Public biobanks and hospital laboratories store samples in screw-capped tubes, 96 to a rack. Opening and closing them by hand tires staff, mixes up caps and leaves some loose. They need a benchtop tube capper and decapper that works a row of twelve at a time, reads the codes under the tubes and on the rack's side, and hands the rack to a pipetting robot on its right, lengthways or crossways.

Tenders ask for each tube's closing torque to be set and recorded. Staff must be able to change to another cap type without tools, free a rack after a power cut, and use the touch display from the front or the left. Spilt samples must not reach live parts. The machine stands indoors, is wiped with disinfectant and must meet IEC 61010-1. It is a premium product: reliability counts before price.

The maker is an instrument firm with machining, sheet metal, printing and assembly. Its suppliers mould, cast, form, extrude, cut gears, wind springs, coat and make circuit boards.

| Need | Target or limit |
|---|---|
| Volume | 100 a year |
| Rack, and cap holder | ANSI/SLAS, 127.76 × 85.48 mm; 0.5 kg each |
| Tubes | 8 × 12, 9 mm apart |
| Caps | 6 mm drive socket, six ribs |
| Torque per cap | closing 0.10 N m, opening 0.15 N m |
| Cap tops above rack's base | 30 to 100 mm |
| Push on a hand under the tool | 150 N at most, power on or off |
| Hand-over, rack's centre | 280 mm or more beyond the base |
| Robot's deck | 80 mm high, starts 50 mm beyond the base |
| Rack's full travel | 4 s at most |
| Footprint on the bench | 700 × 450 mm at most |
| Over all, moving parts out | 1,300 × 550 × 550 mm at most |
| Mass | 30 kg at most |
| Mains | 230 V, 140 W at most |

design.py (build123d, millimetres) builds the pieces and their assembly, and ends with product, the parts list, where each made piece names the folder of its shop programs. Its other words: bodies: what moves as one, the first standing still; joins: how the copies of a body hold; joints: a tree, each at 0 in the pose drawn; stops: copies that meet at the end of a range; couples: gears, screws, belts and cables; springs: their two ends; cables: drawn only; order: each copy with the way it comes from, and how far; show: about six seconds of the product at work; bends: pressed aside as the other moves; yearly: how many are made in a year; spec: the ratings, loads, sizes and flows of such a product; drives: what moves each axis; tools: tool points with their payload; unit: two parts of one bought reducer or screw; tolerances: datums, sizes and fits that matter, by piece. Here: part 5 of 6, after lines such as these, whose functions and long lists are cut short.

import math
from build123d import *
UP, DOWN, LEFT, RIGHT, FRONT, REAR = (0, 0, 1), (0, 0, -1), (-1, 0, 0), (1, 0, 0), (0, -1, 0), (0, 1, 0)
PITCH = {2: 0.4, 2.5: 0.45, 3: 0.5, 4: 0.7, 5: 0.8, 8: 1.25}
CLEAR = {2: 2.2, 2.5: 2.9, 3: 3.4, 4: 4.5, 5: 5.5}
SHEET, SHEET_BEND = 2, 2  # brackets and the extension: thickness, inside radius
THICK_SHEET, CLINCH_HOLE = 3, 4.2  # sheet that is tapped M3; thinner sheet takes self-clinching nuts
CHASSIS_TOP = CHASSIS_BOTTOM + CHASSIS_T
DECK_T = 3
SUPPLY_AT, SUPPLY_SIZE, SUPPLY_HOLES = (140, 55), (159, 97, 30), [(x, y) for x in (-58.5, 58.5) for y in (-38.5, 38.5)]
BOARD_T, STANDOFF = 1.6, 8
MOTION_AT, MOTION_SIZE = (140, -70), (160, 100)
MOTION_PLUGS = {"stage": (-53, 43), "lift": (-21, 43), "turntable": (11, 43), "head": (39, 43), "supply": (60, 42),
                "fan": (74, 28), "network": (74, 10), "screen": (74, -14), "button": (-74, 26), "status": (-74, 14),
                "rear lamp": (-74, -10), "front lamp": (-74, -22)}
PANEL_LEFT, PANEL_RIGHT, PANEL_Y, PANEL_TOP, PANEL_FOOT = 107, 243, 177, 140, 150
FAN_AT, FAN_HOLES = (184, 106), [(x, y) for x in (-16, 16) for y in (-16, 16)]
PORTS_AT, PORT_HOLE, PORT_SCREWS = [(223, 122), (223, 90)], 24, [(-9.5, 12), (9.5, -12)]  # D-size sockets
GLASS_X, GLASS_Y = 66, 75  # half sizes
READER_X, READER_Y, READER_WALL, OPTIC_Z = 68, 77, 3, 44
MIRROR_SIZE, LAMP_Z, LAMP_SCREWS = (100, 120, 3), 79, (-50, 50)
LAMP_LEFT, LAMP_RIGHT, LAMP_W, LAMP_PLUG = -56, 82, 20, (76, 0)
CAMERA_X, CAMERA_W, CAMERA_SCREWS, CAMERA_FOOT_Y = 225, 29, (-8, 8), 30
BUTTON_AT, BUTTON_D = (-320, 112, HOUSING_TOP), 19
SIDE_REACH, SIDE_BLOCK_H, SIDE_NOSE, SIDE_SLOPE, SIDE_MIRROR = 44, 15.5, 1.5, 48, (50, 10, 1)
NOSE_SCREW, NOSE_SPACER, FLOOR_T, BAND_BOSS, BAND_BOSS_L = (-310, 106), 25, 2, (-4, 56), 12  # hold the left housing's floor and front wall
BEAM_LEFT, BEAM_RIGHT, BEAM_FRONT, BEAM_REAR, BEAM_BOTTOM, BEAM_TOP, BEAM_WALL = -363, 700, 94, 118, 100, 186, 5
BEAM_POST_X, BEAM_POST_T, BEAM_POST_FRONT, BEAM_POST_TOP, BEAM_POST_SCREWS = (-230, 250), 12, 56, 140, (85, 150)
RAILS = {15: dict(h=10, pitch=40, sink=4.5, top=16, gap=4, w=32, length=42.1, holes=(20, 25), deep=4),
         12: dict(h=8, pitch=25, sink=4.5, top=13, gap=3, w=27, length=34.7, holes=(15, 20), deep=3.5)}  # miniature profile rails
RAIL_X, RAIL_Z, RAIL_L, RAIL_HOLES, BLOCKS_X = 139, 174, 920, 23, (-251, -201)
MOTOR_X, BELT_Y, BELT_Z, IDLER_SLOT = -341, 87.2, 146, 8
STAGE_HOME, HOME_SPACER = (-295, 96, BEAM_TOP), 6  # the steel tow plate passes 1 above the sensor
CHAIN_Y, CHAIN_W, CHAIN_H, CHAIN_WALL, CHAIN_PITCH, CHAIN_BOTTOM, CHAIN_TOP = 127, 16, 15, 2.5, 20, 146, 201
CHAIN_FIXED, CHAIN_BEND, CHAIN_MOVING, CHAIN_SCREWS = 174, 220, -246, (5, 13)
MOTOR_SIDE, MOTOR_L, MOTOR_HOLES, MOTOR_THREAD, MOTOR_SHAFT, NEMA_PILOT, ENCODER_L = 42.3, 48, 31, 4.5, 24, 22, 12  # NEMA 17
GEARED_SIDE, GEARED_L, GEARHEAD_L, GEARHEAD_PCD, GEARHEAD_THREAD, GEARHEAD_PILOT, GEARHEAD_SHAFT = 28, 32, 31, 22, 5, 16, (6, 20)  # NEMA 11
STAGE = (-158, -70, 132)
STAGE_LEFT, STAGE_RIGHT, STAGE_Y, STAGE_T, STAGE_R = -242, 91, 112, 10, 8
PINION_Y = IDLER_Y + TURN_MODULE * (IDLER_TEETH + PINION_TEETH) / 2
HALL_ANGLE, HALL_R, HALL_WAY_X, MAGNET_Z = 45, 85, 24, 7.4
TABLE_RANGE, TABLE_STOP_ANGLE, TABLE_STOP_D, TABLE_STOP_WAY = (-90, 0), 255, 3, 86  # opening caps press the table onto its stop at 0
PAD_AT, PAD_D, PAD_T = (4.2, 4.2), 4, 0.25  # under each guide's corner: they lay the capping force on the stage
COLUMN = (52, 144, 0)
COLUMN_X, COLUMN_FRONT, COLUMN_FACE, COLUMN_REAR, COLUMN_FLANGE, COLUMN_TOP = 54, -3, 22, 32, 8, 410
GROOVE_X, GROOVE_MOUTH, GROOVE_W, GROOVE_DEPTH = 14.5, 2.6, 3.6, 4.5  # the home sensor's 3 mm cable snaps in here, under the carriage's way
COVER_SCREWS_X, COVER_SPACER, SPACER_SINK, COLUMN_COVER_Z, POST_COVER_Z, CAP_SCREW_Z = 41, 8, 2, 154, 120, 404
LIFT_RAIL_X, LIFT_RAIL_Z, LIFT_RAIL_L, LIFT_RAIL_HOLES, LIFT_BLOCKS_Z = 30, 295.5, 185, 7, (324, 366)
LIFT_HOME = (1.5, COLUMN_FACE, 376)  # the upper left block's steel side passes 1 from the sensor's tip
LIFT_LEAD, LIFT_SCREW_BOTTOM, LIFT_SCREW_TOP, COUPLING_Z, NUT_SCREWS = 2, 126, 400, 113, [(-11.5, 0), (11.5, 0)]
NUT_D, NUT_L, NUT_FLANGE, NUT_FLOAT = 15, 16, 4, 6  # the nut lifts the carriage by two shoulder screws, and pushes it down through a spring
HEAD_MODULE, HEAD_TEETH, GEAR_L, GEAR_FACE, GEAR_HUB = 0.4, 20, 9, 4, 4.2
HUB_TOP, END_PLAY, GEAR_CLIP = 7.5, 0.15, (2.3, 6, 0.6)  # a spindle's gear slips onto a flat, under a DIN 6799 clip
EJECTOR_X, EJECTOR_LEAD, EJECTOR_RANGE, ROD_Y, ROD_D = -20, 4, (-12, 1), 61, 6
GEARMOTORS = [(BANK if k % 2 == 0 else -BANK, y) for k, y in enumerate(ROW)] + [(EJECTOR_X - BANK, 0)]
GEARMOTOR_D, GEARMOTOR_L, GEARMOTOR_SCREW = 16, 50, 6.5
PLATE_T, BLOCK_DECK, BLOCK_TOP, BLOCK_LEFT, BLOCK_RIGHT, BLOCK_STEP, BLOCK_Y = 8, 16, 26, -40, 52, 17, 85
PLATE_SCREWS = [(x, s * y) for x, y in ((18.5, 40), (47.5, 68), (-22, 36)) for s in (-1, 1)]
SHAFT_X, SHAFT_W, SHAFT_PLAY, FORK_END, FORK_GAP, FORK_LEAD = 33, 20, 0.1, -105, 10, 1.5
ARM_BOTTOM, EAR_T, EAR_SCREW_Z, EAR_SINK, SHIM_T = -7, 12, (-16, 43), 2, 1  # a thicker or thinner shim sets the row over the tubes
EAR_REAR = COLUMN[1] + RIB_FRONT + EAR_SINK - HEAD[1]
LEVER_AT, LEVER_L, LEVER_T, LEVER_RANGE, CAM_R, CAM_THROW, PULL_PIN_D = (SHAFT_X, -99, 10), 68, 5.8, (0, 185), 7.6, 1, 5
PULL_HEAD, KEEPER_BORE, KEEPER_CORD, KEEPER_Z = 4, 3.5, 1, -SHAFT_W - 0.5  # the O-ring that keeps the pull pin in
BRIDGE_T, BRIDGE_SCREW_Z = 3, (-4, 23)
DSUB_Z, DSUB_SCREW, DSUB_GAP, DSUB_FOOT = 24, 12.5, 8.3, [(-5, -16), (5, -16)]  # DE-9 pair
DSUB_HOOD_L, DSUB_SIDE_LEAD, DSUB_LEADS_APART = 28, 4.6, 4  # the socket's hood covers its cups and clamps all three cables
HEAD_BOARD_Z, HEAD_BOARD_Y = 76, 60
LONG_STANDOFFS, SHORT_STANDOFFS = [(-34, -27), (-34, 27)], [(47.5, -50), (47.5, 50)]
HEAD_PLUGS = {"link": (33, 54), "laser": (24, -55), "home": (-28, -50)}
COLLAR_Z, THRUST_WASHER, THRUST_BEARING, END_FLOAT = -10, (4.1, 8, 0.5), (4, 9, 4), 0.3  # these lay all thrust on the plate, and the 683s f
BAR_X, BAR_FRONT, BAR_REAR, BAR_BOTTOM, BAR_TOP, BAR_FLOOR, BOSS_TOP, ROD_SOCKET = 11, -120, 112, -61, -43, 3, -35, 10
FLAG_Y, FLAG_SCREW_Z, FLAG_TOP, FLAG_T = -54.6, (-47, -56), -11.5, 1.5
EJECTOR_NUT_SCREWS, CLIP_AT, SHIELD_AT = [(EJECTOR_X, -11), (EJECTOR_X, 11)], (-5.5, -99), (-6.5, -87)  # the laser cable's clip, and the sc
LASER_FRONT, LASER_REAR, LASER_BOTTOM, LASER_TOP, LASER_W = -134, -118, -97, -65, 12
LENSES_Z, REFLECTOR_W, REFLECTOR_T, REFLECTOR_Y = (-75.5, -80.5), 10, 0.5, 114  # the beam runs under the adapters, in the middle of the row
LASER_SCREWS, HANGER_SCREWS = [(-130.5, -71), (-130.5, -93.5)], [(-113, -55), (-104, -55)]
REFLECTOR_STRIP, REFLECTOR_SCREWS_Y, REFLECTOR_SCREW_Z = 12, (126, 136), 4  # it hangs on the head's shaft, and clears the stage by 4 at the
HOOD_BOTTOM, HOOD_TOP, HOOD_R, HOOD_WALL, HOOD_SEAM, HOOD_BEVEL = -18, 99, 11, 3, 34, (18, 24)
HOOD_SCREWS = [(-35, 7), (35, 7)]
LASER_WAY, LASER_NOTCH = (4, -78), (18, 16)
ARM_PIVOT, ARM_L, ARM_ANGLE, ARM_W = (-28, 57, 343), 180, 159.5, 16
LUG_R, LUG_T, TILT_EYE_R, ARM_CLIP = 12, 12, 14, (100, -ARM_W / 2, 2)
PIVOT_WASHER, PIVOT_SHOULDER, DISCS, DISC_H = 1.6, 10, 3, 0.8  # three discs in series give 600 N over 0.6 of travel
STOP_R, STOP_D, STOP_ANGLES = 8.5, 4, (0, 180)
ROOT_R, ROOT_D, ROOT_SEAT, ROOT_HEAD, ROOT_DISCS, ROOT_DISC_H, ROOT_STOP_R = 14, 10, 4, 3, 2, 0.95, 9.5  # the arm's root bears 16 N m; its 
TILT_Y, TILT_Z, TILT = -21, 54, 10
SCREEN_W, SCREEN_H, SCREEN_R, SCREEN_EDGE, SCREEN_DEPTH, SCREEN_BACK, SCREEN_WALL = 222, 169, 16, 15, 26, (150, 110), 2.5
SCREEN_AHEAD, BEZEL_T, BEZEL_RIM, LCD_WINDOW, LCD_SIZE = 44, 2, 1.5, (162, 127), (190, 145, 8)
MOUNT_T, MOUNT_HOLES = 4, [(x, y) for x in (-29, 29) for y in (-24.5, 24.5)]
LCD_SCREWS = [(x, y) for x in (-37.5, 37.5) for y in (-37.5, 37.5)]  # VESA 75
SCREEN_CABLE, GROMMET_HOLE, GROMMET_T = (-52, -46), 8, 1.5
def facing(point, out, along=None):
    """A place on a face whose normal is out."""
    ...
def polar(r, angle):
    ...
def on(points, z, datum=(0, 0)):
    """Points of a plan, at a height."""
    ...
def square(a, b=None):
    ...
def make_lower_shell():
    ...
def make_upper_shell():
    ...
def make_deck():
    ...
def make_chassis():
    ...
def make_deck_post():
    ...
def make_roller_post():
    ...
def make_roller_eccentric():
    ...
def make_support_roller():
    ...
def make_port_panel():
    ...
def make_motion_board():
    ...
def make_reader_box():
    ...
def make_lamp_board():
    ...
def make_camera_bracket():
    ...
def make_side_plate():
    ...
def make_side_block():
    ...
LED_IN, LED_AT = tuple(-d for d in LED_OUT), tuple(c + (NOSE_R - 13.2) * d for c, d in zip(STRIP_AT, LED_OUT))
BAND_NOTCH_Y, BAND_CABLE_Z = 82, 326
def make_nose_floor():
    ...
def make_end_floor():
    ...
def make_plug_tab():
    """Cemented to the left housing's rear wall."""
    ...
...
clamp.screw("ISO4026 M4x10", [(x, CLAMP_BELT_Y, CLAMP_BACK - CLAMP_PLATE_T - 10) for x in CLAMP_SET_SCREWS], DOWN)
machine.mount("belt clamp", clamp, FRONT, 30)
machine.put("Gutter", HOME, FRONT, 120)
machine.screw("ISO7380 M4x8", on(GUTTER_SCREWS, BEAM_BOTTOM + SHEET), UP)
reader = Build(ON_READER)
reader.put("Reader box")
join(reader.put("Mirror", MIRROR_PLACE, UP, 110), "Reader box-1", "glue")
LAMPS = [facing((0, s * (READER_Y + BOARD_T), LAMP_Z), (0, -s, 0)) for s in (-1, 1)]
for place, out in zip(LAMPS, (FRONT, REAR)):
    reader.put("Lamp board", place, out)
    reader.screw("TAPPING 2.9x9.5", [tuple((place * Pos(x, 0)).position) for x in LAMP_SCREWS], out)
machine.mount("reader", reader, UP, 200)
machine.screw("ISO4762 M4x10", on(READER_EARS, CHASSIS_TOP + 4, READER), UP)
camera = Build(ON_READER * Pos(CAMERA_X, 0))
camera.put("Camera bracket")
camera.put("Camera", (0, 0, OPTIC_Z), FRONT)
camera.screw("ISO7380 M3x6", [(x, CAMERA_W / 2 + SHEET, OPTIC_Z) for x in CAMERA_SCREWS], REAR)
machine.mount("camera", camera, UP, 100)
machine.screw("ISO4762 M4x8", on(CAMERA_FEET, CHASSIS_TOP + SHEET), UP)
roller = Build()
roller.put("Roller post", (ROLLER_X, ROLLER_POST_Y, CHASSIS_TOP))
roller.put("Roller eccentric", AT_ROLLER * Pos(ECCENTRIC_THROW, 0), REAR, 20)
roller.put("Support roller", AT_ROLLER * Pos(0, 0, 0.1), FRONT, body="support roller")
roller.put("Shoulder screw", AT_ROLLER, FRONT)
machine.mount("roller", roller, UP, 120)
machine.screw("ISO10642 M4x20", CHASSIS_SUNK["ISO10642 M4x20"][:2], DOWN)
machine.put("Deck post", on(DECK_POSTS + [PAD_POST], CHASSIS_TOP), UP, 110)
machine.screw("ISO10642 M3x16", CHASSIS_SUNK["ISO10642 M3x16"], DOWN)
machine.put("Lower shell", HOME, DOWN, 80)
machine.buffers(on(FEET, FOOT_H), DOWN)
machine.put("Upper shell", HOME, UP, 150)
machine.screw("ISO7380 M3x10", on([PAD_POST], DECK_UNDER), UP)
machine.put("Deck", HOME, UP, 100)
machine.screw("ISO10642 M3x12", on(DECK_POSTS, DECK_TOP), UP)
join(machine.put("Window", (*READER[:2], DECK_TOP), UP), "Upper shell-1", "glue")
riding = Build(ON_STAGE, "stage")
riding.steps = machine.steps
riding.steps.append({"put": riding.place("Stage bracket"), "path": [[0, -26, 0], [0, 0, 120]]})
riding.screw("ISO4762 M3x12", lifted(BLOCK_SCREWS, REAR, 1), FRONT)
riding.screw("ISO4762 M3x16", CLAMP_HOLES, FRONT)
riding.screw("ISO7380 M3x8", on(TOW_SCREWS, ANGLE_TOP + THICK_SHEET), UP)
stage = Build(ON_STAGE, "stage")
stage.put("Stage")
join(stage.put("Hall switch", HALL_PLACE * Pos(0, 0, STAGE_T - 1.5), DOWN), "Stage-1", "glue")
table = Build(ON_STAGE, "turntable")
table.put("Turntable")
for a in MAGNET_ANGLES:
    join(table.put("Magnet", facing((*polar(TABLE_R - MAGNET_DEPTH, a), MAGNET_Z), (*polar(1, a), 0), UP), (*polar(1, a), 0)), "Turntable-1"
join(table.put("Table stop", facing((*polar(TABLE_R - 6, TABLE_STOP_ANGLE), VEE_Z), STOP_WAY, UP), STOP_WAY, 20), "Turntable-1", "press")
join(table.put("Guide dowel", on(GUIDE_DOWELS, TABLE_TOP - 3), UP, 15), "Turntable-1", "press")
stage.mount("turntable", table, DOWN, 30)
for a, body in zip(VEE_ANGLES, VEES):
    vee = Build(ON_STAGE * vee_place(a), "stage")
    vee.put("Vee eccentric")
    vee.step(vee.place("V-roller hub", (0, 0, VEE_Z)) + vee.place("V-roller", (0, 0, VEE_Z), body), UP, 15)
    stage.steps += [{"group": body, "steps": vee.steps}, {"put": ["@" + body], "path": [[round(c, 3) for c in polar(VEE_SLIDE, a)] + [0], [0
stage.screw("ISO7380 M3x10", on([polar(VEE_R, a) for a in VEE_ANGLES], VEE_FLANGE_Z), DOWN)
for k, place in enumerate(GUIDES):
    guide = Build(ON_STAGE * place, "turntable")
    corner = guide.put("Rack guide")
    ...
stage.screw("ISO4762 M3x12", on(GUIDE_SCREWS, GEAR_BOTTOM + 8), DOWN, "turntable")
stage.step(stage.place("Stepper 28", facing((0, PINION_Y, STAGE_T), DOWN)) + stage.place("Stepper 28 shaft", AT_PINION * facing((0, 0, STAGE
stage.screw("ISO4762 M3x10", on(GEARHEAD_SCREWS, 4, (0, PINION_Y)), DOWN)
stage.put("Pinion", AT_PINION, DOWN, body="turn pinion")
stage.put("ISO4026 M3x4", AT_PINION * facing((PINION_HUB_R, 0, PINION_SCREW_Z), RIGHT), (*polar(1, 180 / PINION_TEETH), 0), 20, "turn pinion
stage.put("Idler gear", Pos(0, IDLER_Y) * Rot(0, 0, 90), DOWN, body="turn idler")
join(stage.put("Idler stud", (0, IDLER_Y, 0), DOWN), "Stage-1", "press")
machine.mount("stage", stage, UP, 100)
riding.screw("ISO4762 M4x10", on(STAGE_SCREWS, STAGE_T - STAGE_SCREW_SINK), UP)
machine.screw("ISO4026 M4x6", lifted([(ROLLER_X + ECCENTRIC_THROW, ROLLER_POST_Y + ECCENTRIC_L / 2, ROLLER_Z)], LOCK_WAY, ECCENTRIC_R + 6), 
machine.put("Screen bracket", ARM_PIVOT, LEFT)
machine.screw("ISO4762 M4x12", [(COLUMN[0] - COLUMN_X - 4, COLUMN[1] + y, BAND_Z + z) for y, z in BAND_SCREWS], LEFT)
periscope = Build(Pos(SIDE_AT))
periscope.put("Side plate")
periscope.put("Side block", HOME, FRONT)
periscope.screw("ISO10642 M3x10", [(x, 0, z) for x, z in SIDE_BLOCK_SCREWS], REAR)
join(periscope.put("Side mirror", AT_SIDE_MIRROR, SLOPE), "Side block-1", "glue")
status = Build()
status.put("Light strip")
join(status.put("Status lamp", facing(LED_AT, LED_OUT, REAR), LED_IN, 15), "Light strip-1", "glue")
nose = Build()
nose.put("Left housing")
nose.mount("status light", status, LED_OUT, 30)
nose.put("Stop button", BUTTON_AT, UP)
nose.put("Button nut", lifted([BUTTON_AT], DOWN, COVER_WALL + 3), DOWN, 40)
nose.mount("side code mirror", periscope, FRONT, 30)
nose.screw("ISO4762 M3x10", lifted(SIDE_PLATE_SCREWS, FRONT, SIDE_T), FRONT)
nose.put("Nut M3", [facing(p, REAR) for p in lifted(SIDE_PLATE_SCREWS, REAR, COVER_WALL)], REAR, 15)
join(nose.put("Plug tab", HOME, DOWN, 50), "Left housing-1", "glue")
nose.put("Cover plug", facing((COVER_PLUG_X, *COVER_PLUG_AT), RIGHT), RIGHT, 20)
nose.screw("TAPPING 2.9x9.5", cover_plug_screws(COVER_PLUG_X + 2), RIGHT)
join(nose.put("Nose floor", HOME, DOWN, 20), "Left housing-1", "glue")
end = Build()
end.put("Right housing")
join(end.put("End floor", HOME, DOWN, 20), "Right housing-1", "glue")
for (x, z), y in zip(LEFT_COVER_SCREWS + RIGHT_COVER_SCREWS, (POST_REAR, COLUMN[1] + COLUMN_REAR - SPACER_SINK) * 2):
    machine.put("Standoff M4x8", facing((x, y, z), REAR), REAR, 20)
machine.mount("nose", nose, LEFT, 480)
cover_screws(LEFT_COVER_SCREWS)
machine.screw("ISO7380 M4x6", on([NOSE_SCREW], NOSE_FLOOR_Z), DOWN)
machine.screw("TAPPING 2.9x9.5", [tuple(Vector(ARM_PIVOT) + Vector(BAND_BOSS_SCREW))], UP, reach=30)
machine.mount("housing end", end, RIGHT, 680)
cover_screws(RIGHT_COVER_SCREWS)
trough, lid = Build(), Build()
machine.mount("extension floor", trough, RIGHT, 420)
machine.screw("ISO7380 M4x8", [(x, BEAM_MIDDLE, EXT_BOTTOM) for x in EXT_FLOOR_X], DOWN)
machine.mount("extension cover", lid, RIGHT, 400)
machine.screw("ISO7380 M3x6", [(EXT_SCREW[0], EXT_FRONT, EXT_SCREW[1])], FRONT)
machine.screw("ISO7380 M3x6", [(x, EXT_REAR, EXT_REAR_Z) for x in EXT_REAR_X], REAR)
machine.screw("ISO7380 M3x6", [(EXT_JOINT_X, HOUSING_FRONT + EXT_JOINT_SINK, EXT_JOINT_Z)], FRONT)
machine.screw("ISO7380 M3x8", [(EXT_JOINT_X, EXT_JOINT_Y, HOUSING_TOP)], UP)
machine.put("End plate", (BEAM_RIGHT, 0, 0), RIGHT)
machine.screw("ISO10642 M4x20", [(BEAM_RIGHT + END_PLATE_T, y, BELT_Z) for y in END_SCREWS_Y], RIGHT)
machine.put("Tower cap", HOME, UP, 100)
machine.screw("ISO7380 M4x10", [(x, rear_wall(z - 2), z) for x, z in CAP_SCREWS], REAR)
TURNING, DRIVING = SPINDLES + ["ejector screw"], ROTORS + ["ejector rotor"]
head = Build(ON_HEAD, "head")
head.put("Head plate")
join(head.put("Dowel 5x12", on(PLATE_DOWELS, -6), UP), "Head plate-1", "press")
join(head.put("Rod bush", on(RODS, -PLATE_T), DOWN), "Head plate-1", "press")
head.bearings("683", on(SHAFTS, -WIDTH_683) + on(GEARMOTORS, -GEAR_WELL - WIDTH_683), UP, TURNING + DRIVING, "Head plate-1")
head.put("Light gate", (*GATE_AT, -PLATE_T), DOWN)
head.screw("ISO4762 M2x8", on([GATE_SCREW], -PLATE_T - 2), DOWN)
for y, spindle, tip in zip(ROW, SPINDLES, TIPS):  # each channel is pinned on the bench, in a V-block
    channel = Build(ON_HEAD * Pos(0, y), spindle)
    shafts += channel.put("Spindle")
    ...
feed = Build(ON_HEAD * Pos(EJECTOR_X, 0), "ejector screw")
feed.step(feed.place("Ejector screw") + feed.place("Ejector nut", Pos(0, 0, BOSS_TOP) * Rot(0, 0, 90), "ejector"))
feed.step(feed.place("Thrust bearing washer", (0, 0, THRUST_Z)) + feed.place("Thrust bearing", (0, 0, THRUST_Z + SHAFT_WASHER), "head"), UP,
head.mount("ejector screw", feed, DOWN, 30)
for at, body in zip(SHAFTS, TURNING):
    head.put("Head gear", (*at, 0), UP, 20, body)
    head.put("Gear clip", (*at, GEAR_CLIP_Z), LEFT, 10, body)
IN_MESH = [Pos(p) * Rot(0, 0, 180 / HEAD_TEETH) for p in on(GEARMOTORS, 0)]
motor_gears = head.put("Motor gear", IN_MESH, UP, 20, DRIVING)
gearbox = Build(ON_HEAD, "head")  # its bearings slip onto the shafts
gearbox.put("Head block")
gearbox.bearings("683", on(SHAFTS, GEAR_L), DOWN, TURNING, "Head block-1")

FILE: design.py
join(gearbox.put("Rod bush", on(RODS, BLOCK_DECK - 6), UP), "Head block-1", "press")
head.mount("gearbox", gearbox, UP, 40)
head.screw("ISO4762 M4x16", on(PLATE_SCREWS, -PLATE_T), DOWN)
motors = head.place("Gearmotor", [facing(p, DOWN, REAR) for p in on(GEARMOTORS, BLOCK_DECK)])
motor_shafts = head.place("Gearmotor shaft", [at * facing((0, 0, BLOCK_DECK), DOWN) for at in IN_MESH], DRIVING)
for pair in zip(motors, motor_shafts):
    head.step(list(pair), UP, 75)
head.screw("ISO4762 M2x10", on(GEARMOTOR_SCREWS, GEAR_L), DOWN, reach=20)

bar = Build(ON_HEAD, "ejector")
bar.put("Ejector bar")
bar.put("Guide rod", on(RODS, 0), UP)
bar.screw("ISO4762 M3x12", on(RODS, BAR_BOTTOM + 3.2), DOWN)
bar.put("E-clip", on(RODS, CLIPS_Z[0]), LEFT, 15)
bar.put("Home flag", (-BAR_X, FLAG_Y, 0), LEFT)
FLAG_SCREWS = [(-BAR_X - FLAG_T, FLAG_Y, z) for z in FLAG_SCREW_Z]
bar.put("Washer M3", [facing(p, LEFT) for p in FLAG_SCREWS], LEFT, 15)
bar.screw("ISO4762 M3x6", lifted(FLAG_SCREWS, LEFT, 0.5), LEFT)
bar.put("Laser hanger", (HANGER_X, 0, 0), RIGHT)
bar.screw("ISO7380 M3x8", [(HANGER_X + THICK_SHEET, y, z) for y, z in HANGER_SCREWS], RIGHT)
bar.put("Laser sensor", (HANGER_X, 0, 0), LEFT)
bar.screw("ISO4762 M3x16", [(HANGER_X - LASER_W, y, z) for y, z in LASER_SCREWS], LEFT)
AT_BAR_CLIP = facing((*CLIP_AT, BAR_TOP), UP, LEFT)
bar.put("Cable clip 4", AT_BAR_CLIP, UP)
bar.screw("ISO7380 M4x8", on([CLIP_AT], BAR_TOP + 2 * CLIP_BAND), UP)
bar.put("Washer M3", (*SHIELD_AT, BAR_TOP), UP, 15)
bar.screw("ISO4762 M3x6", on([SHIELD_AT], BAR_TOP + 0.5), UP)
head.mount("ejector", bar, DOWN, 110)
head.screw("ISO4762 M3x8", on(EJECTOR_NUT_SCREWS, BOSS_TOP + 3), UP, "ejector", 55)
for point, way in zip(on(RODS, CLIPS_Z[1]), (FRONT, REAR)):
    head.put("E-clip", facing(point, UP, tuple(-d for d in way)), way, 15, "ejector")
bridge = Build(ON_HEAD * Pos(SHAFT_X, -BLOCK_Y), "head")
bridge.put("Cam bridge")
join(bridge.put("Cam pad", facing((0, -BRIDGE_T, LEVER_AT[2]), FRONT), FRONT, 10), "Cam bridge-1", "snap")
head.mount("cam bridge", bridge, FRONT, 30)
head.screw("ISO7380 M3x8", [(SHAFT_X, -BLOCK_Y - BRIDGE_T, z) for z in BRIDGE_SCREW_Z], FRONT)


def fit_plug(build, bracket, piece, place, out, hood=None):
    build.put(bracket, place, UP, 20)
    build.screw("ISO7380 M3x8", [tuple((place * Pos(x, y, THICK_SHEET)).position) for x, y in DSUB_FOOT], UP)
    face = place * facing((0, 0, DSUB_Z), REAR)
    build.put(piece, face, out, 20)
    if hood:
        build.steps.append({"put": build.place(hood, face), "path": [[0, 15, 0], [SHAFT_W + 2, 0, 0], [0, -120, 0]]})
    build.screw("ISO7380 M2.5x8" if hood else "ISO7380 M2.5x4", [tuple((face * Pos(0, s * DSUB_SCREW, 1)).position) for s in (-1, 1)], out)


fit_plug(head, "Plug bracket", "Head plug", Pos(SHAFT_X, BLOCK_Y, BLOCK_TOP), REAR)
head.put("Standoff M3x60", on(LONG_STANDOFFS, BLOCK_DECK), UP, 70)
head.put("Standoff M3x50", on(SHORT_STANDOFFS, BLOCK_TOP), UP)
head.put("Head board", (0, 0, HEAD_BOARD_Z), UP)
head.screw("ISO7380 M3x6", on(LONG_STANDOFFS + SHORT_STANDOFFS, HEAD_BOARD_Z + BOARD_T), UP)
for piece, face, out in (("Left hood", BLOCK_LEFT, LEFT), ("Right hood", BLOCK_RIGHT, RIGHT)):
    head.put(piece, HOME, out, 110)
    head.screw("ISO4762 M3x8", lifted([(face, y, z) for y, z in HOOD_SCREWS], out, HOOD_WALL), out)

lifting = Build(ON_HEAD, "head")
lifting.steps = machine.steps
lifting.put("Head shim", (SHAFT_X, EAR_REAR, 0), FRONT, 120)
shaft = Build(ON_HEAD, "head")
shaft.put("Head shaft")
shaft.put("Reflector hanger", facing((SHAFT_LEFT, REFLECTOR_Y, 0), LEFT, UP), LEFT, 20)
shaft.screw("ISO7380 M3x8", [(SHAFT_LEFT - SHEET, y, REFLECTOR_SCREW_Z) for y in REFLECTOR_SCREWS_Y], LEFT)
join(shaft.put("Reflector", facing((0, REFLECTOR_Y - REFLECTOR_T, LIGHT_Z), FRONT), FRONT, 10), "Reflector hanger-1", "glue")
machine.mount("head shaft", shaft, FRONT, 120)
lifting.screw("ISO4762 M5x20", [(SHAFT_X, EAR_REAR - EAR_T, z) for z in EAR_SCREW_Z], FRONT)
fit_plug(lifting, "Socket bracket", "Head socket", Pos(SHAFT_X, BLOCK_Y + DSUB_GAP, BLOCK_TOP) * Rot(0, 0, 180), FRONT, "Socket hood")
machine.mount("head", head, FRONT, 230)
lifting.put("Head lever", LEVER_AT, FRONT, body="lever")
pin = Build(ON_HEAD * facing((SHAFT_X + SHAFT_W / 2, *LEVER_AT[1:]), RIGHT), "head")
pin.put("Pull pin")

join(pin.put("Keeper ring", (0, 0, KEEPER_Z), DOWN, 10), "Head shaft-1", "snap")  # an O-ring that squeezes through the bore and swells behind it
machine.mount("pull pin", pin, RIGHT, 30)

# the screen on its three friction pivots
AT_ARM = Pos(ARM_PIVOT)
AT_SWIVEL = AT_ARM * Pos(*ARM_END)
ON_SCREEN = AT_SWIVEL * Pos(0, TILT_Y, TILT_Z) * Rot(90 - TILT, 0, 0) * Pos(0, 0, SCREEN_AHEAD)
COMPUTER_Z = SCREEN_WALL - SCREEN_DEPTH + STANDOFF
screen = Build(ON_SCREEN, "screen")
screen.put("Screen mount")
screen.put("Screen shell", HOME, UP)
join(screen.put("Grommet", (*SCREEN_CABLE, GROMMET_T - SCREEN_DEPTH), UP, 30), "Screen shell-1", "snap")
screen.put("Standoff M3x8", on(MOUNT_HOLES, SCREEN_WALL - SCREEN_DEPTH), UP, 30)
screen.put("Computer", (0, 0, COMPUTER_Z), UP)
screen.screw("ISO7380 M3x6", on(MOUNT_HOLES, COMPUTER_Z + BOARD_T), UP)
display = Build(ON_SCREEN, "screen")
display.put("Touch panel")
join(display.put("Screen bezel", HOME, UP), "Touch panel-1", "glue")
screen.mount("display", display, UP, 30)
screen.screw("ISO4762 M3x25", on(LCD_SCREWS, -SCREEN_DEPTH - MOUNT_T), DOWN)
ALONG_ARM, AT_ARM_CLIP = AT_ARM * Rot(0, 0, ARM_ANGLE), facing(ARM_CLIP, FRONT, UP)
arm = Build(ALONG_ARM, "screen arm")
arm.put("Screen arm")
arm.put("Cable clip 4", AT_ARM_CLIP, FRONT, 20)
arm.screw("ISO7380 M4x8", lifted([ARM_CLIP], FRONT, 2 * CLIP_BAND), FRONT)
PIVOTS = [machine.pivot(AT_ARM, "Screen bracket-1", lambda: machine.mount("screen arm", arm, UP, 30), root=True),
          machine.pivot(AT_SWIVEL, "Screen arm-1", lambda: machine.put("Screen post", AT_SWIVEL, UP, 30, "screen post")),
          machine.pivot(AT_SWIVEL * TILT_PIVOT, "Screen post-1", lambda: machine.mount("screen", screen, RIGHT, 10))]
machine.screw("ISO4026 M4x10", [tuple(Vector(ARM_PIVOT) + Vector(ROOT_LOCK))], ROOT_LOCK_WAY)


CABLES = []


def lead(d, *way, finish="black rubber"):
    """A cable through points; a body's name among them holds for the points that follow."""
    body, stations = "frame", []
    for item in way:
        if isinstance(item, str):
            body = item
        else:
            stations.append((body, Vector(item)))
    through = []
    for k, (body, p) in enumerate(stations):
        before, after = stations[max(k - 1, 0)][1], stations[min(k + 1, len(stations) - 1)][1]
        heading = sum((step.normalized() for step in (p - before, after - p) if step.length), Vector()).normalized()
        through.append([body, [round(c, 2) for c in p], [round(c, 3) for c in heading]])
    CABLES.append({"d": d, "finish": finish, "through": through})


def within(datum, *points):
    return [tuple((datum * Pos(p)).position) for p in points]


def plug(name, rise=24):
    """Straight up out of one of the motion board's plugs."""
    return [(MOTION_AT[0] + MOTION_PLUGS[name][0], MOTION_AT[1] + MOTION_PLUGS[name][1], MOTION_Z + BOARD_T + h) for h in (0, rise)]


def terminal(name):
    """In through the cover's end, onto one of the supply's terminals."""
    return within(Pos(*SUPPLY_AT, CHASSIS_TOP), *[lifted([TERMINALS[name]], RIGHT, x)[0] for x in (17, 11, TERMINAL_D / 2)])


def inlet_tab(k):
    return within(AT_INLET, *[(*INLET_PINS[k], -INLET_TABS - z) for z in (0, 8, 14)])


def head_plug(x, y):
    """Straight up into a plug under the head board."""
    return within(ON_HEAD, (x, y, HEAD_BOARD_Z - 9), (x, y, HEAD_BOARD_Z))


def into_hood(rise, aside=0):
    """Through the clamp of the head socket's hood, to the cups."""
    return within(PLACES["Head socket"][0], *[(-aside, -rise, -z) for z in (THICK_SHEET + DSUB_HOOD_L + 4, DSUB_HOOD_L, 9)])


INLET_LUG, SUPPLY_LUG, PANEL_LUG = (within(place, (17, 0, 2.2), (26, 0, 2.2)) for place in PLACES["Earth terminal"])
lead(2.5, *inlet_tab(0), (168, 114, 74), (222, 114, 58), (236, 104, 47), *terminal("L"), finish="brown plastic")
lead(2.5, *inlet_tab(1), (150, 106, 72), (224, 98, 66), (238, 91, 50), *terminal("N"), finish="blue plastic")
lead(2.5, *inlet_tab(2), (150, 120, 70), (168, 126, 42), *INLET_LUG[::-1], finish="green plastic")
lead(2.5, *SUPPLY_LUG, (224, 124, 27), (238, 104, 28), (238, 84, 35), *terminal("PE"), finish="green plastic")
lead(2.5, *PANEL_LUG, (236, 156, 50), (241, 118, 40), (240, 85, 41), *terminal("PE"), finish="green plastic")
lead(2.5, *plug("supply"), (208, -10, 68), (233, 14, 58), (238, 31, 46), *terminal("24V'"), finish="red plastic")
lead(2.5, *plug("supply"), (204, -6, 72), (234, 26, 64), (239, 49, 47), *terminal("0V'"))
lead(3, *plug("fan"), (226, -20, 76), (226, 90, 82), (198, 148, 76), (FAN_AT[0], PANEL_Y - 9, FAN_AT[1] - 29), (FAN_AT[0], PANEL_Y - 8, FAN_AT[1] - 20))
lead(4, *plug("network"), (232, -36, 84), (234, 70, 86), (232, 112, 88), (228, 128, 104), (PORTS_AT[0][0], PANEL_Y - 38, PORTS_AT[0][1] - 2), (PORTS_AT[0][0], PANEL_Y - 26, PORTS_AT[0][1]))
lead(4, *within(ON_READER, (CAMERA_X + 15, 0, OPTIC_Z), (CAMERA_X + 32, 0, OPTIC_Z + 2)), (100, -48, 90), (190, 40, 92), (220, 110, 88),
     (PORTS_AT[1][0], PANEL_Y - 40, PORTS_AT[1][1]), (PORTS_AT[1][0], PANEL_Y - 26, PORTS_AT[1][1]))
for name, lamp, y in (("front lamp", LAMPS[0], -118), ("rear lamp", LAMPS[1], 0)):
    lead(2, *plug(name), (48, (y - 70) / 2 - 8, 92), (-20, y, 101), (-100, y, 101), *within(ON_READER * lamp, (*LAMP_PLUG, 11), (*LAMP_PLUG, BOARD_T)))
WINDOW_WAY = [(BEAM_POST_X[0] + x, 124, 65) for x in (60, -16)]  # through the left beam post
COVER_SOCKET, COVER_PLUG = PLACES["Cover socket"][0], PLACES["Cover plug"][0]
for name, pole, way in (("button", 3, [(52, -14, 84), (30, 50, 84)]), ("status", -3, [(50, -26, 90), (26, 50, 90)])):
    lead(3, *plug(name), *way, *lifted(WINDOW_WAY, REAR, 17 + pole), (-254, 138 + pole, 82), *within(COVER_SOCKET, (-17, pole, 8), (-5, pole, 7)))
lead(3, *within(COVER_PLUG, (5, 3, 6), (14, 3, 7)), (-256, 176, 124), (-282, 172, 172), (-306, 146, 192), *[(BUTTON_AT[0] + 4.75, BUTTON_AT[1] + y, 192) for y in (12, 1.4)])
lead(3, *within(COVER_PLUG, (5, -3, 6), (14, -3, 9)), (-249, 178, 120), (-280, 177, 170), (-322, 158, 186), (-332, 128, 184), *lifted([LED_AT], LED_IN, 12), *lifted([LED_AT], LED_IN, 4))
STAGE_MOTOR_LEAD = (MOTOR_X, BEAM_FRONT + BEAM_WALL + MOTOR_L - 6, BELT_Z - MOTOR_SIDE / 2)
lead(6, *plug("stage"), (70, 0, 76), (20, 70, 70), *WINDOW_WAY, (-305, 136, 90), *lifted([STAGE_MOTOR_LEAD], DOWN, 16), STAGE_MOTOR_LEAD)
lead(3, (MOTOR_X, 141, BELT_Z + 21), (MOTOR_X, 136, 178), (-338, 108, 190), (-326, 96.5, 195.5), (STAGE_HOME[0] - 6, STAGE_HOME[1], BEAM_TOP + HOME_SPACER + 4))
LIFT_MOTOR_LEAD = (COLUMN[0], COLUMN[1] - MOTOR_SIDE / 2, LIFT_MOTOR_Z - MOTOR_L + 8)
lead(6, *plug("lift"), (112, 0, 76), (66, 70, 66), *lifted([LIFT_MOTOR_LEAD], FRONT, 18), LIFT_MOTOR_LEAD)
lead(3, *within(ON_COLUMN, (12, 1, LIFT_MOTOR_Z - MOTOR_L - ENCODER_L), (12, 4, 31), (13, 13, 27), (GROOVE_X, 21, 32), *[(GROOVE_X, GROOVE_FLOOR - 1.8, z) for z in (42, 50, 200, 358, 366)],
                (13, 22, 373), (LIFT_HOME[0] + 6, COLUMN_FACE - 3, LIFT_HOME[2])))
LOWER_RUN, UPPER_RUN = CHAIN_BOTTOM + CHAIN_H / 2, CHAIN_TOP - CHAIN_H / 2
TURN_MOTOR_TOP = (STAGE[0], STAGE[1] + PINION_Y, STAGE[2] + STAGE_T + GEARHEAD_L + GEARED_L + ENCODER_L / 2)
TURN_MOTOR_LEAD = (STAGE[0] - GEARED_SIDE / 2, TURN_MOTOR_TOP[1], TURN_MOTOR_TOP[2] - ENCODER_L)
for aside, end in ((2.5, TURN_MOTOR_LEAD), (-2.5, *lifted([TURN_MOTOR_TOP], LEFT, 12))):  # coils and signals side by side, each thin enough for the chain's radius
    y = CHAIN_Y + aside
    lead(4, *lifted(plug("turntable") + [(146, 0, 80), (116, 90, 84)], LEFT, aside), (110 - aside, 129 + aside / 2, 106), (126, y, 144), *[(x, y, LOWER_RUN) for x in (156, CHAIN_FIXED, CHAIN_BEND - 10)],
         *[(CHAIN_BEND + x, y, (UPPER_RUN + LOWER_RUN) / 2 + z) for x, z in (polar((UPPER_RUN - LOWER_RUN) / 2, a) for a in range(-90, 91, 45))], (CHAIN_BEND - 10, y, UPPER_RUN),
         "stage", *[(CHAIN_MOVING + x, y, UPPER_RUN) for x in (30, 6, -2)], (-266 - aside, 114, 200), (-252 - aside, 94 - aside, 210), (-200, 72 - aside, 210), end)
lead(3, "stage", *within(ON_STAGE, *within(HALL_PLACE, (0, 5, 6.5), (0, HALL_RUN - 5, 6.5)), *on([(HALL_WAY_X, HALL_BEND[1] + 5), (HALL_WAY_X, STAGE_Y - 2), (21, 121)], 6.5),
                         (21, 131, 12), (21, PINION_Y, 30), (22, PINION_Y, 68)), *lifted([TURN_MOTOR_TOP], RIGHT, 12))
lead(6, *plug("head"), (172, 0, 88), (126, 100, 84), (115, 132, 94), (114, 147, 126), (114, 150, 160), (114, 149, 192), (111, 141, 211), (103, 125, 223), (101.8, 108, 250),
     *sorted(within(ON_COLUMN * AT_LINER_CLIP, *through_clip(6, 10)), key=lambda p: p[2]), "head", (92, 106.5, 405), (66, 113, 421), (38, 120.5, 404),  # only this loop bends, on a radius of 36
     *within(ON_COLUMN * AT_CARRIAGE_CLIP, through_clip(6, 15)[0], *through_clip(6)), (31.8, 116, 346), (31.8, 102, 340), (32, 88, 346), (34, 79, 360), (42, 70, 374), *into_hood(0))
lead(3, "head", *within(ON_COLUMN * AT_OVERLOAD_SENSOR, (6, 0, 4), (10, 0, 4)), (22, 124, 394), (21, 110, 392), (28, 88, 388), (43, 70, 385), *into_hood(DSUB_SIDE_LEAD))
lead(3, "head", *within(ON_COLUMN * AT_CUTOFF_SENSOR, (6, 0, 4), (10, 0, 4)), (88, 133, 392), (82, 112, 390), (67, 89, 388), (57, 71, 385), *into_hood(DSUB_SIDE_LEAD, DSUB_LEADS_APART))
lead(4, *plug("screen"), (200, -66, 98), (100, 0, 96), (0, 96, 86), (-16, 140, 110), (-18, 148, 180), (-10, 136, 212), (0, 104, 244), (0, 82, 308), (-12, 76.5, BAND_CABLE_Z),
     "screen arm", *within(ALONG_ARM, (26, -14, -16), (60, -11.2, -8)), *within(ALONG_ARM * AT_ARM_CLIP, *through_clip(4)[::-1]), *within(ALONG_ARM, (140, -11.2, -8), (176, -18, -14)),
     "screen", *within(ON_SCREEN, (-4, -72, -62), (-29, -80, -58), (-50, -71, -53), (-53, -52, -43), *on([SCREEN_CABLE], -32), *on([SCREEN_CABLE], -24), (-51, -40, -15), (-49, -29, -15), (-45, -20, -18)))
lead(1, "screen", *within(ON_SCREEN, (45, 0, COMPUTER_Z + 0.8), (54, 0, COMPUTER_Z + 1.5), (62, 0, -BEZEL_T - LCD_SIZE[2])))
for x, y in GEARMOTORS:  # round the board's left edge, into sockets on its top
    low, high, edge = HEAD_BOARD_Z - 4, HEAD_BOARD_Z + 15, BLOCK_LEFT + 2
    lead(2, "head", *within(ON_HEAD, *[(u, y, z) for u, z in ((x, BLOCK_DECK + GEARMOTOR_L), (x - 2, low - 1.7), (x - 6, low), (edge, low), (edge - 9.5, low + 9.5), (edge, high),
                                                             (x - 6, high), (x - 2, high - 1.7), (x, high - 6), (x, HEAD_BOARD_Z + BOARD_T))]))
lead(4, "head", *within(ON_HEAD, (SHAFT_X, BLOCK_Y - 9, BLOCK_TOP + DSUB_Z), (SHAFT_X, BLOCK_Y - 19, BLOCK_TOP + DSUB_Z + 2)), *head_plug(*HEAD_PLUGS["link"]))
lead(3, "head", *within(ON_HEAD, (GATE_AT[0] - 6.5, FLAG_Y - 2, -11), (-27, -60, -11), (-33, -58, -2), (-31, -54, 24)), *head_plug(*HEAD_PLUGS["home"]))

lead(3.5, "ejector", *within(ON_HEAD * Pos(HANGER_X, 0), *[lifted([LASER_CABLE], UP, z)[0] for z in (2, 14)]), *within(ON_HEAD, (2, -119, -40)),
     *within(ON_HEAD * AT_BAR_CLIP, *sorted(through_clip(4, 3) + through_clip(4, 7))[::-1]),
     "head", *within(ON_HEAD, (*LASER_WAY, -22), (*LASER_WAY, 10), (14, -80, 36), (34, -76, 44), (32, -60, 52)), *head_plug(*HEAD_PLUGS["laser"]))
lead(1, "ejector", *within(ON_HEAD * AT_BAR_CLIP, through_clip(4, 7)[0]), *within(ON_HEAD, (1, -88, BAR_TOP + 1.5), (SHIELD_AT[0] + 3.5, SHIELD_AT[1], BAR_TOP + 0.6)))


def copies(piece, shape):
    return [place * shape for place in PLACES[piece]]


if __name__ == "__main__":
    assembly = Compound(children=[
        *copies("Chassis", make_chassis()),  # Chassis
        *copies("Power supply", make_supply()),  # Power supply
        *copies("Terminal cover", make_terminal_cover()),  # Terminal cover
        *copies("Standoff M3x8", make_standoff(STANDOFF)),  # Standoff M3x8
        *copies("Motion board", make_motion_board()),  # Motion board
        *copies("Earth terminal", make_ring_terminal()),  # Earth terminal
        *copies("Spring washer M4", make_ring(4.1, 7.6, SPRING_WASHER)),  # Spring washer M4
        *copies("Port panel", make_port_panel()),  # Port panel
        *copies("Nut M4", make_nut(4, 7, 3.2)),  # Nut M4
        *copies("Mains inlet", make_mains_inlet()),  # Mains inlet
        *copies("Inlet boot", make_inlet_boot()),  # Inlet boot
        *copies("Ethernet port", make_port(12, 10)),  # Ethernet port
        *copies("USB port", make_port(9, 8)),  # USB port
        *copies("Fan frame", make_fan_frame()),  # Fan frame
        *copies("Fan rotor", make_fan_rotor()),  # Fan rotor
        *copies("Column", make_column()),  # Column
        *copies("Lift rail", make_rail(12, LIFT_RAIL_L, LIFT_RAIL_HOLES)),  # Lift rail
        *copies("Lift block", make_rail_block(12)),  # Lift block
        *copies("Rubber foot", make_rubber_foot()),  # Rubber foot
        *copies("Foot washer", make_foot_washer()),  # Foot washer
        *copies("Lift sensor", make_home_sensor()),  # Lift sensor
        *copies("Lift carriage", make_lift_carriage()),  # Lift carriage
        *copies("Lift screw", make_lift_screw()),  # Lift screw
        *copies("Lift nut", make_flanged_nut(10, NUT_D, NUT_L, NUT_FLANGE, NUT_SCREWS[1][0], 4.2)),  # Lift nut
        *copies("Overload spring", make_overload_spring()),  # Overload spring
        *copies("Nut screw", make_nut_screw()),  # Nut screw
        *copies("Overload sensor", make_home_sensor()),  # Overload sensor
        *copies("Drive block", make_drive_block()),  # Drive block
        *copies("Bearing 608 outer", make_outer_ring("608")),  # Bearing 608 outer
        *copies("Bearing 608 inner", make_inner_ring("608")),  # Bearing 608 inner
        *copies("Bearing retainer", make_bearing_retainer()),  # Bearing retainer
        *copies("Lock nut", make_nut(8, 13, 4)),  # Lock nut
        *copies("Coupling", make_coupling()),  # Coupling
        *copies("Motor plate", make_motor_plate()),  # Motor plate
        *copies("Stepper 42", make_stepper()),  # Stepper 42
        *copies("Stepper 42 shaft", make_stepper_shaft(5, MOTOR_SHAFT, MOTOR_L)),  # Stepper 42 shaft
        *copies("Column liner", make_column_liner()),  # Column liner
        *copies("Cable clip 6", make_p_clip(6)),  # Cable clip 6
        *copies("Beam post", make_beam_post()),  # Beam post
        *copies("Cover socket", make_cover_connector(False)),  # Cover socket
        *copies("Beam", make_beam()),  # Beam
        *copies("Stage rail", make_rail(15, RAIL_L, RAIL_HOLES)),  # Stage rail
        *copies("Stage block", make_rail_block(15)),  # Stage block
        *copies("Pulley", make_pulley()),  # Pulley
        *copies("Washer M5", make_ring(5.3, 10, 1)),  # Washer M5
        *copies("Idler hub", make_idler_hub()),  # Idler hub
        *copies("Idler pulley", make_idler_wheel()),  # Idler pulley
        *copies("Nut M5", make_nut(5, 8, 4.7)),  # Nut M5
        *copies("Belt", make_belt()),  # Belt
        *copies("Sensor spacer", make_ring(3.2, 6, HOME_SPACER)),  # Sensor spacer
        *copies("Stage sensor", make_home_sensor()),  # Stage sensor
        *copies("Chain tray", make_chain_tray()),  # Chain tray
        *copies("Clinch nut", make_clinch_nut()),  # Clinch nut
        *copies("Cable chain", make_cable_chain()),  # Cable chain
        *copies("Chain end", make_chain_end()),  # Chain end
        *copies("Tow plate", make_tow_plate()),  # Tow plate
        *copies("Chain guide", make_chain_guide()),  # Chain guide
        *copies("Standoff M4x25", make_standoff(NOSE_SPACER, 4)),  # Standoff M4x25
        *copies("Gutter", make_gutter()),  # Gutter
        *copies("Reader box", make_reader_box()),  # Reader box
        *copies("Mirror", make_pane(*MIRROR_SIZE)),  # Mirror
        *copies("Lamp board", make_lamp_board()),  # Lamp board
        *copies("Camera bracket", make_camera_bracket()),  # Camera bracket
        *copies("Camera", make_camera()),  # Camera
        *copies("Roller post", make_roller_post()),  # Roller post
        *copies("Roller eccentric", make_roller_eccentric()),  # Roller eccentric
        *copies("Support roller", make_support_roller()),  # Support roller
        *copies("Shoulder screw", make_shoulder_screw()),  # Shoulder screw
        *copies("Deck post", make_deck_post()),  # Deck post
        *copies("Lower shell", make_lower_shell()),  # Lower shell
        *copies("Upper shell", make_upper_shell()),  # Upper shell
        *copies("Deck", make_deck()),  # Deck
        *copies("Window", make_pane(2 * GLASS_X, 2 * GLASS_Y, DECK_T, 3)),  # Window
        *copies("Stage bracket", make_stage_bracket()),  # Stage bracket
        *copies("Belt clamp", make_belt_clamp()),  # Belt clamp
        *copies("Clamp plate", make_clamp_plate()),  # Clamp plate
        *copies("Stage", make_stage()),  # Stage
        *copies("Hall switch", make_pane(4, 10, 4)),  # Hall switch
        *copies("Turntable", make_turntable()),  # Turntable
        *copies("Magnet", make_dowel(3, 2)),  # Magnet
        *copies("Table stop", make_dowel(TABLE_STOP_D, 10)),  # Table stop
        *copies("Guide dowel", make_dowel(2, 6)),  # Guide dowel
        *copies("Vee eccentric", make_vee_eccentric()),  # Vee eccentric
        *copies("V-roller hub", make_vee_hub()),  # V-roller hub
        *copies("V-roller", make_vee_wheel()),  # V-roller
        *copies("Rack guide", make_rack_guide()),  # Rack guide
        *copies("Slide pad", make_dot(PAD_D, PAD_T)),  # Slide pad
        *copies("Rack spring", make_rack_spring()),  # Rack spring
        *copies("Stepper 28", make_geared_stepper()),  # Stepper 28
        *copies("Stepper 28 shaft", make_stepper_shaft(*GEARHEAD_SHAFT, GEARHEAD_L)),  # Stepper 28 shaft
        *copies("Pinion", make_pinion()),  # Pinion
        *copies("Idler gear", make_idler_gear()),  # Idler gear
        *copies("Idler stud", make_idler_stud()),  # Idler stud
        *copies("Screen bracket", make_screen_bracket()),  # Screen bracket
        *copies("Side plate", make_side_plate()),  # Side plate
        *copies("Side block", make_side_block()),  # Side block
        *copies("Side mirror", make_pane(*SIDE_MIRROR)),  # Side mirror
        *copies("Light strip", make_light_strip()),  # Light strip
        *copies("Status lamp", make_led()),  # Status lamp
        *copies("Left housing", make_left_housing()),  # Left housing
        *copies("Nose floor", make_nose_floor()),  # Nose floor
        *copies("Plug tab", make_plug_tab()),  # Plug tab
        *copies("Stop button", make_push_button()),  # Stop button
        *copies("Button nut", make_nut(BUTTON_D, 22, 3)),  # Button nut
        *copies("Nut M3", make_nut(3, 5.5, 2.4)),  # Nut M3
        *copies("Cover plug", make_cover_connector(True)),  # Cover plug
        *copies("Right housing", make_right_housing()),  # Right housing
        *copies("End floor", make_end_floor()),  # End floor
        *copies("Standoff M4x8", make_standoff(COVER_SPACER, 4)),  # Standoff M4x8
        *copies("Extension floor", make_extension_floor()),  # Extension floor
        *copies("Extension cover", make_extension_cover()),  # Extension cover
        *copies("End plate", make_end_plate()),  # End plate
        *copies("Tower cap", make_tower_cap()),  # Tower cap
        *copies("Head plate", make_head_plate()),  # Head plate
        *copies("Dowel 5x12", make_dowel(5, 12)),  # Dowel 5x12
        *copies("Rod bush", make_ring(ROD_D + 0.02, 8, 6)),  # Rod bush
        *copies("Bearing 683 outer", make_outer_ring("683")),  # Bearing 683 outer
        *copies("Bearing 683 inner", make_inner_ring("683")),  # Bearing 683 inner
        *copies("Light gate", make_light_gate()),  # Light gate
        *copies("Spindle", make_spindle()),  # Spindle
        *copies("Head gear", make_head_gear()),  # Head gear
        *copies("Gear clip", make_e_clip(*GEAR_CLIP)),  # Gear clip
        *copies("Spindle spring", make_spindle_spring()),  # Spindle spring
        *copies("Sleeve", make_sleeve()),  # Sleeve
        *copies("Drive key", make_drive_key()),  # Drive key
        *copies("Lock ring", make_lock_ring()),  # Lock ring
        *copies("Adapter", make_adapter()),  # Adapter
        *copies("Bayonet spring", make_bayonet_spring()),  # Bayonet spring
        *copies("Bayonet pin", make_dowel(2, 6)),  # Bayonet pin
        *copies("Thrust washer", make_ring(*THRUST_WASHER)),  # Thrust washer
        *copies("Ejector bar", make_ejector_bar()),  # Ejector bar
        *copies("Ejector screw", make_ejector_screw()),  # Ejector screw
        *copies("Ejector nut", make_flanged_nut(6, 10, 9, 3, EJECTOR_NUT_SCREWS[1][1], CLEAR[3])),  # Ejector nut
        *copies("Thrust bearing washer", make_ring(*THRUST_BEARING[:2], SHAFT_WASHER)),  # Thrust bearing washer
        *copies("Thrust bearing", make_ring(THRUST_BEARING[0] + 0.1, THRUST_BEARING[1], THRUST_BEARING[2] - SHAFT_WASHER)),  # Thrust bearing
        *copies("Guide rod", make_guide_rod()),  # Guide rod
        *copies("E-clip", make_e_clip(CLIP_GROOVE, 11, CLIP_T)),  # E-clip
        *copies("Home flag", make_home_flag()),  # Home flag
        *copies("Washer M3", make_ring(3.2, 7, 0.5)),  # Washer M3
        *copies("Laser hanger", make_laser_hanger()),  # Laser hanger

        *copies("Laser sensor", make_laser_sensor()),  # Laser sensor
        *copies("Cable clip 4", make_p_clip(4)),  # Cable clip 4
        *copies("Head block", make_head_block()),  # Head block
        *copies("Gearmotor", make_gearmotor()),  # Gearmotor
        *copies("Gearmotor shaft", make_gearmotor_shaft()),  # Gearmotor shaft
        *copies("Motor gear", make_motor_gear()),  # Motor gear
        *copies("Cam bridge", make_cam_bridge()),  # Cam bridge
        *copies("Cam pad", make_cam_pad()),  # Cam pad
        *copies("Plug bracket", make_plug_bracket()),  # Plug bracket
        *copies("Head plug", make_dsub(True)),  # Head plug
        *copies("Standoff M3x60", make_standoff(HEAD_BOARD_Z - BLOCK_DECK)),  # Standoff M3x60
        *copies("Standoff M3x50", make_standoff(HEAD_BOARD_Z - BLOCK_TOP)),  # Standoff M3x50
        *copies("Head board", make_head_board()),  # Head board
        *copies("Left hood", make_left_hood()),  # Left hood
        *copies("Right hood", make_right_hood()),  # Right hood
        *copies("Head shaft", make_head_shaft()),  # Head shaft
        *copies("Head shim", make_head_shim()),  # Head shim
        *copies("Reflector hanger", make_reflector_hanger()),  # Reflector hanger
        *copies("Reflector", make_pane(REFLECTOR_W, REFLECTOR_W, REFLECTOR_T)),  # Reflector
        *copies("Socket bracket", make_socket_bracket()),  # Socket bracket
        *copies("Head socket", make_dsub(False)),  # Head socket
        *copies("Socket hood", make_dsub_hood()),  # Socket hood
        *copies("Head lever", make_head_lever()),  # Head lever
        *copies("Pull pin", make_pull_pin()),  # Pull pin
        *copies("Keeper ring", make_keeper_ring()),  # Keeper ring
        *copies("Screen mount", make_screen_mount()),  # Screen mount
        *copies("Screen shell", make_screen_shell()),  # Screen shell
        *copies("Grommet", make_grommet()),  # Grommet
        *copies("Computer", make_computer()),  # Computer
        *copies("Touch panel", make_touch_panel()),  # Touch panel
        *copies("Screen bezel", make_screen_bezel()),  # Screen bezel
        *copies("Screen arm", make_screen_arm()),  # Screen arm
        *copies("Stop pin", make_dowel(STOP_D, 12)),  # Stop pin
        *copies("Friction washer", make_ring(6.4, 12, PIVOT_WASHER)),  # Friction washer
        *copies("Disc spring", make_disc_spring(12.5, 6.2, 0.7, DISC_H)),  # Disc spring
        *copies("Root washer", make_root_washer()),  # Root washer
        *copies("Root spring", make_disc_spring(20, 10.2, 0.8, ROOT_DISC_H)),  # Root spring
        *copies("Root screw", make_root_screw()),  # Root screw
        *copies("Screen post", make_screen_post()),  # Screen post
        *copies("ISO10642 M3x10", make_screw("ISO10642 M3x10")),  # ISO10642 M3x10
        *copies("ISO7380 M3x6", make_screw("ISO7380 M3x6")),  # ISO7380 M3x6
        *copies("ISO4762 M4x8", make_screw("ISO4762 M4x8")),  # ISO4762 M4x8
        *copies("ISO7380 M4x6", make_screw("ISO7380 M4x6")),  # ISO7380 M4x6
        *copies("ISO7380 M4x8", make_screw("ISO7380 M4x8")),  # ISO7380 M4x8
        *copies("ISO10642 M3x6", make_screw("ISO10642 M3x6")),  # ISO10642 M3x6
        *copies("ISO7380 M3x14", make_screw("ISO7380 M3x14")),  # ISO7380 M3x14
        *copies("ISO4762 M3x10", make_screw("ISO4762 M3x10")),  # ISO4762 M3x10
        *copies("ISO7380 M3x12", make_screw("ISO7380 M3x12")),  # ISO7380 M3x12
        *copies("ISO4762 M3x8", make_screw("ISO4762 M3x8")),  # ISO4762 M3x8
        *copies("ISO10642 M3x8", make_screw("ISO10642 M3x8")),  # ISO10642 M3x8
        *copies("ISO4762 M4x12", make_screw("ISO4762 M4x12")),  # ISO4762 M4x12
        *copies("ISO10642 M5x20", make_screw("ISO10642 M5x20")),  # ISO10642 M5x20
        *copies("ISO10642 M4x20", make_screw("ISO10642 M4x20")),  # ISO10642 M4x20
        *copies("ISO4026 M3x5", make_screw("ISO4026 M3x5")),  # ISO4026 M3x5
        *copies("ISO4762 M5x45", make_screw("ISO4762 M5x45")),  # ISO4762 M5x45
        *copies("ISO7380 M3x20", make_screw("ISO7380 M3x20")),  # ISO7380 M3x20
        *copies("ISO4762 M5x16", make_screw("ISO4762 M5x16")),  # ISO4762 M5x16
        *copies("TAPPING 2.9x9.5", make_screw("TAPPING 2.9x9.5")),  # TAPPING 2.9x9.5
        *copies("ISO4762 M4x10", make_screw("ISO4762 M4x10")),  # ISO4762 M4x10
        *copies("ISO10642 M3x16", make_screw("ISO10642 M3x16")),  # ISO10642 M3x16
        *copies("ISO7380 M3x10", make_screw("ISO7380 M3x10")),  # ISO7380 M3x10
        *copies("ISO10642 M3x12", make_screw("ISO10642 M3x12")),  # ISO10642 M3x12
        *copies("ISO4762 M3x16", make_screw("ISO4762 M3x16")),  # ISO4762 M3x16
        *copies("ISO4762 M3x6", make_screw("ISO4762 M3x6")),  # ISO4762 M3x6
        *copies("ISO4026 M4x10", make_screw("ISO4026 M4x10")),  # ISO4026 M4x10
        *copies("ISO4026 M4x6", make_screw("ISO4026 M4x6")),  # ISO4026 M4x6
        *copies("ISO4762 M3x12", make_screw("ISO4762 M3x12")),  # ISO4762 M3x12
        *copies("ISO7380 M3x8", make_screw("ISO7380 M3x8")),  # ISO7380 M3x8
        *copies("ISO4762 M2x4", make_screw("ISO4762 M2x4")),  # ISO4762 M2x4
        *copies("ISO4026 M3x4", make_screw("ISO4026 M3x4")),  # ISO4026 M3x4
        *copies("ISO7380 M4x10", make_screw("ISO7380 M4x10")),  # ISO7380 M4x10
        *copies("ISO4762 M2x8", make_screw("ISO4762 M2x8")),  # ISO4762 M2x8
        *copies("ISO4762 M2x10", make_screw("ISO4762 M2x10")),  # ISO4762 M2x10
        *copies("ISO4762 M4x16", make_screw("ISO4762 M4x16")),  # ISO4762 M4x16
        *copies("ISO7380 M2.5x4", make_screw("ISO7380 M2.5x4")),  # ISO7380 M2.5x4
        *copies("ISO7380 M2.5x8", make_screw("ISO7380 M2.5x8")),  # ISO7380 M2.5x8
        *copies("ISO4762 M5x20", make_screw("ISO4762 M5x20")),  # ISO4762 M5x20
        *copies("ISO4762 M3x25", make_screw("ISO4762 M3x25")),  # ISO4762 M3x25
    ])

# ================================================================ the product
AL, AL_SHEET, AL_PROFILE, STAINLESS = "aluminium 6061-T6", "aluminium 5052-H32", "aluminium 6063-T6", "stainless steel 303"
WHITE, BLACK, BARE = "#eeece4 paint", "#17181a anodised aluminium", "aluminium"
MADE = {
    "Lower shell": ("ABS V0", WHITE), "Upper shell": ("ABS V0", WHITE), "Left housing": ("ABS V0", WHITE), "Right housing": ("ABS V0", WHITE),
    "Nose floor": ("ABS V0", "#eeece4 plastic"), "End floor": ("ABS V0", "#eeece4 plastic"), "Plug tab": ("ABS V0", "#eeece4 plastic"),
    "Tower cap": ("PA12", WHITE), "Left hood": ("PA12", WHITE), "Right hood": ("PA12", WHITE), "Screen shell": ("PA12", WHITE),
    "Gutter": (AL_SHEET, BLACK), "Chain guide": (AL_SHEET, BLACK),
    "Reader box": ("PA12", "black paint"), "Belt clamp": (AL, BARE), "Light strip": ("acrylic", "#8d9094 plastic"), "Screen bezel": ("acrylic", "black plastic"),
    "Chassis": (AL, BARE), "Deck": (AL_SHEET, BLACK), "Deck post": (AL, BARE), "Roller post": (AL, BARE), "Support roller": ("acetal (POM)", "#ddd3b8 plastic"),
    "Port panel": (AL_SHEET, BARE), "Camera bracket": (AL_SHEET, BARE), "Side plate": (AL_SHEET, BLACK), "Side block": (AL, BLACK),
    "Extension cover": (AL_SHEET, "#c4c6c9 paint"), "Extension floor": (AL_SHEET, BARE), "End plate": (AL, BARE),
    "Beam": (AL_PROFILE, BLACK), "Beam post": (AL, BARE), "Chain tray": (AL_SHEET, BARE), "Stage bracket": (AL_PROFILE, BLACK), "Tow plate": ("mild steel S235", "zinc steel"),
    "Stage": (AL, BLACK), "Turntable": (AL, BLACK), "Rack guide": (AL, BLACK), "Idler gear": ("acetal (POM)", "black plastic"),
    "Idler stud": (STAINLESS, "stainless steel"), "Pinion": ("brass C360", "brass"),
    "Column": (AL_PROFILE, BLACK), "Drive block": (AL, BARE), "Bearing retainer": (AL_SHEET, BARE), "Lift carriage": (AL, BLACK),
    "Motor plate": (AL_SHEET, BARE), "Column liner": (AL_SHEET, BLACK),
    "Head shaft": (AL, BLACK), "Head lever": (AL, BLACK), "Pull pin": (STAINLESS, "stainless steel"), "Plug bracket": (AL_SHEET, BLACK),
    "Head plate": (AL, BLACK), "Head block": (AL, BARE), "Cam bridge": ("stainless steel 304", "stainless steel"), "Head gear": ("brass C360", "brass"),
    "Motor gear": ("brass C360", "brass"),
    "Spindle": ("stainless steel 420", "stainless steel"),  # bar as sold, quenched and tempered to 500 MPa yield
    "Spindle spring": ("stainless steel 304", "stainless steel"), "Sleeve": (AL, BLACK),
    "Adapter": ("stainless steel 420", "stainless steel"), "Guide rod": (STAINLESS, "stainless steel"), "Ejector bar": (AL, BLACK),
    "Home flag": (AL_SHEET, BLACK), "Laser hanger": (AL_SHEET, BLACK),
    "Screen bracket": (AL, BLACK), "Screen arm": (AL, BLACK), "Screen post": (AL, BLACK), "Screen mount": (AL, BLACK),
    "Motion board": ("FR4", "green plastic"), "Head board": ("FR4", "green plastic"), "Lamp board": ("FR4", "white plastic"),
    "Roller eccentric": (STAINLESS, "stainless steel"), "Vee eccentric": (STAINLESS, "stainless steel"), "Clamp plate": ("stainless steel 304", "stainless steel"),
    "Rack spring": ("stainless spring steel 301", "stainless steel"), "Bayonet spring": ("stainless steel 304", "stainless steel"),
    "Head shim": ("stainless steel 304", "stainless steel"), "Root washer": ("acetal (POM)", "black plastic"),
    "Drive key": ("stainless steel 304", "stainless steel"), "Lock ring": (STAINLESS, "stainless steel"), "Overload spring": ("stainless steel 304", "stainless steel"),
    "Socket bracket": (AL_SHEET, BLACK), "Reflector hanger": (AL_SHEET, BLACK),
}


def threads(points, way, d, depth, male=False, pitch=None):
    return [{"male": male, "d": d, "pitch": pitch or PITCH[d], "from": list(p), "to": list(lifted([p], way, depth)[0])} for p in points]


def bought(name, material, finish, grams, tapped_holes=None, **more):
    return {"bought": name, "material": material, "finish": finish, "grams": grams, **({"threads": tapped_holes} if tapped_holes else {}), **more}


def stepper_pieces(name, title, grams, screws, deep):
    return {name: bought(title, "laminated steel", "black paint", grams, threads(on(screws, 0), DOWN, 3, deep)),
            name + " shaft": bought(title, "stainless steel 303", "ground steel", 20)}


def rail_pieces(name, size, length, grams):
    rail, title = RAILS[size], f"profile rail and carriages miniature {size}, standard, {length} long"
    return {name + " rail": bought(title, "bearing steel", "ground steel", grams[0]),
            name + " block": bought(title, "bearing steel", "ground steel", grams[1], threads(on(square(*rail["holes"]), rail["top"]), DOWN, 3, rail["deep"]))}


def standoff_piece(length, m=3):
    return bought(f"brass hexagon spacer M{m} x {length}, male and female", "brass", "brass", round(0.024 * m * m * length, 1),
                  threads([(0, 0, 0)], DOWN, m, 2 * m, True) + threads([(0, 0, length)], DOWN, m, min(6, length - 2)))
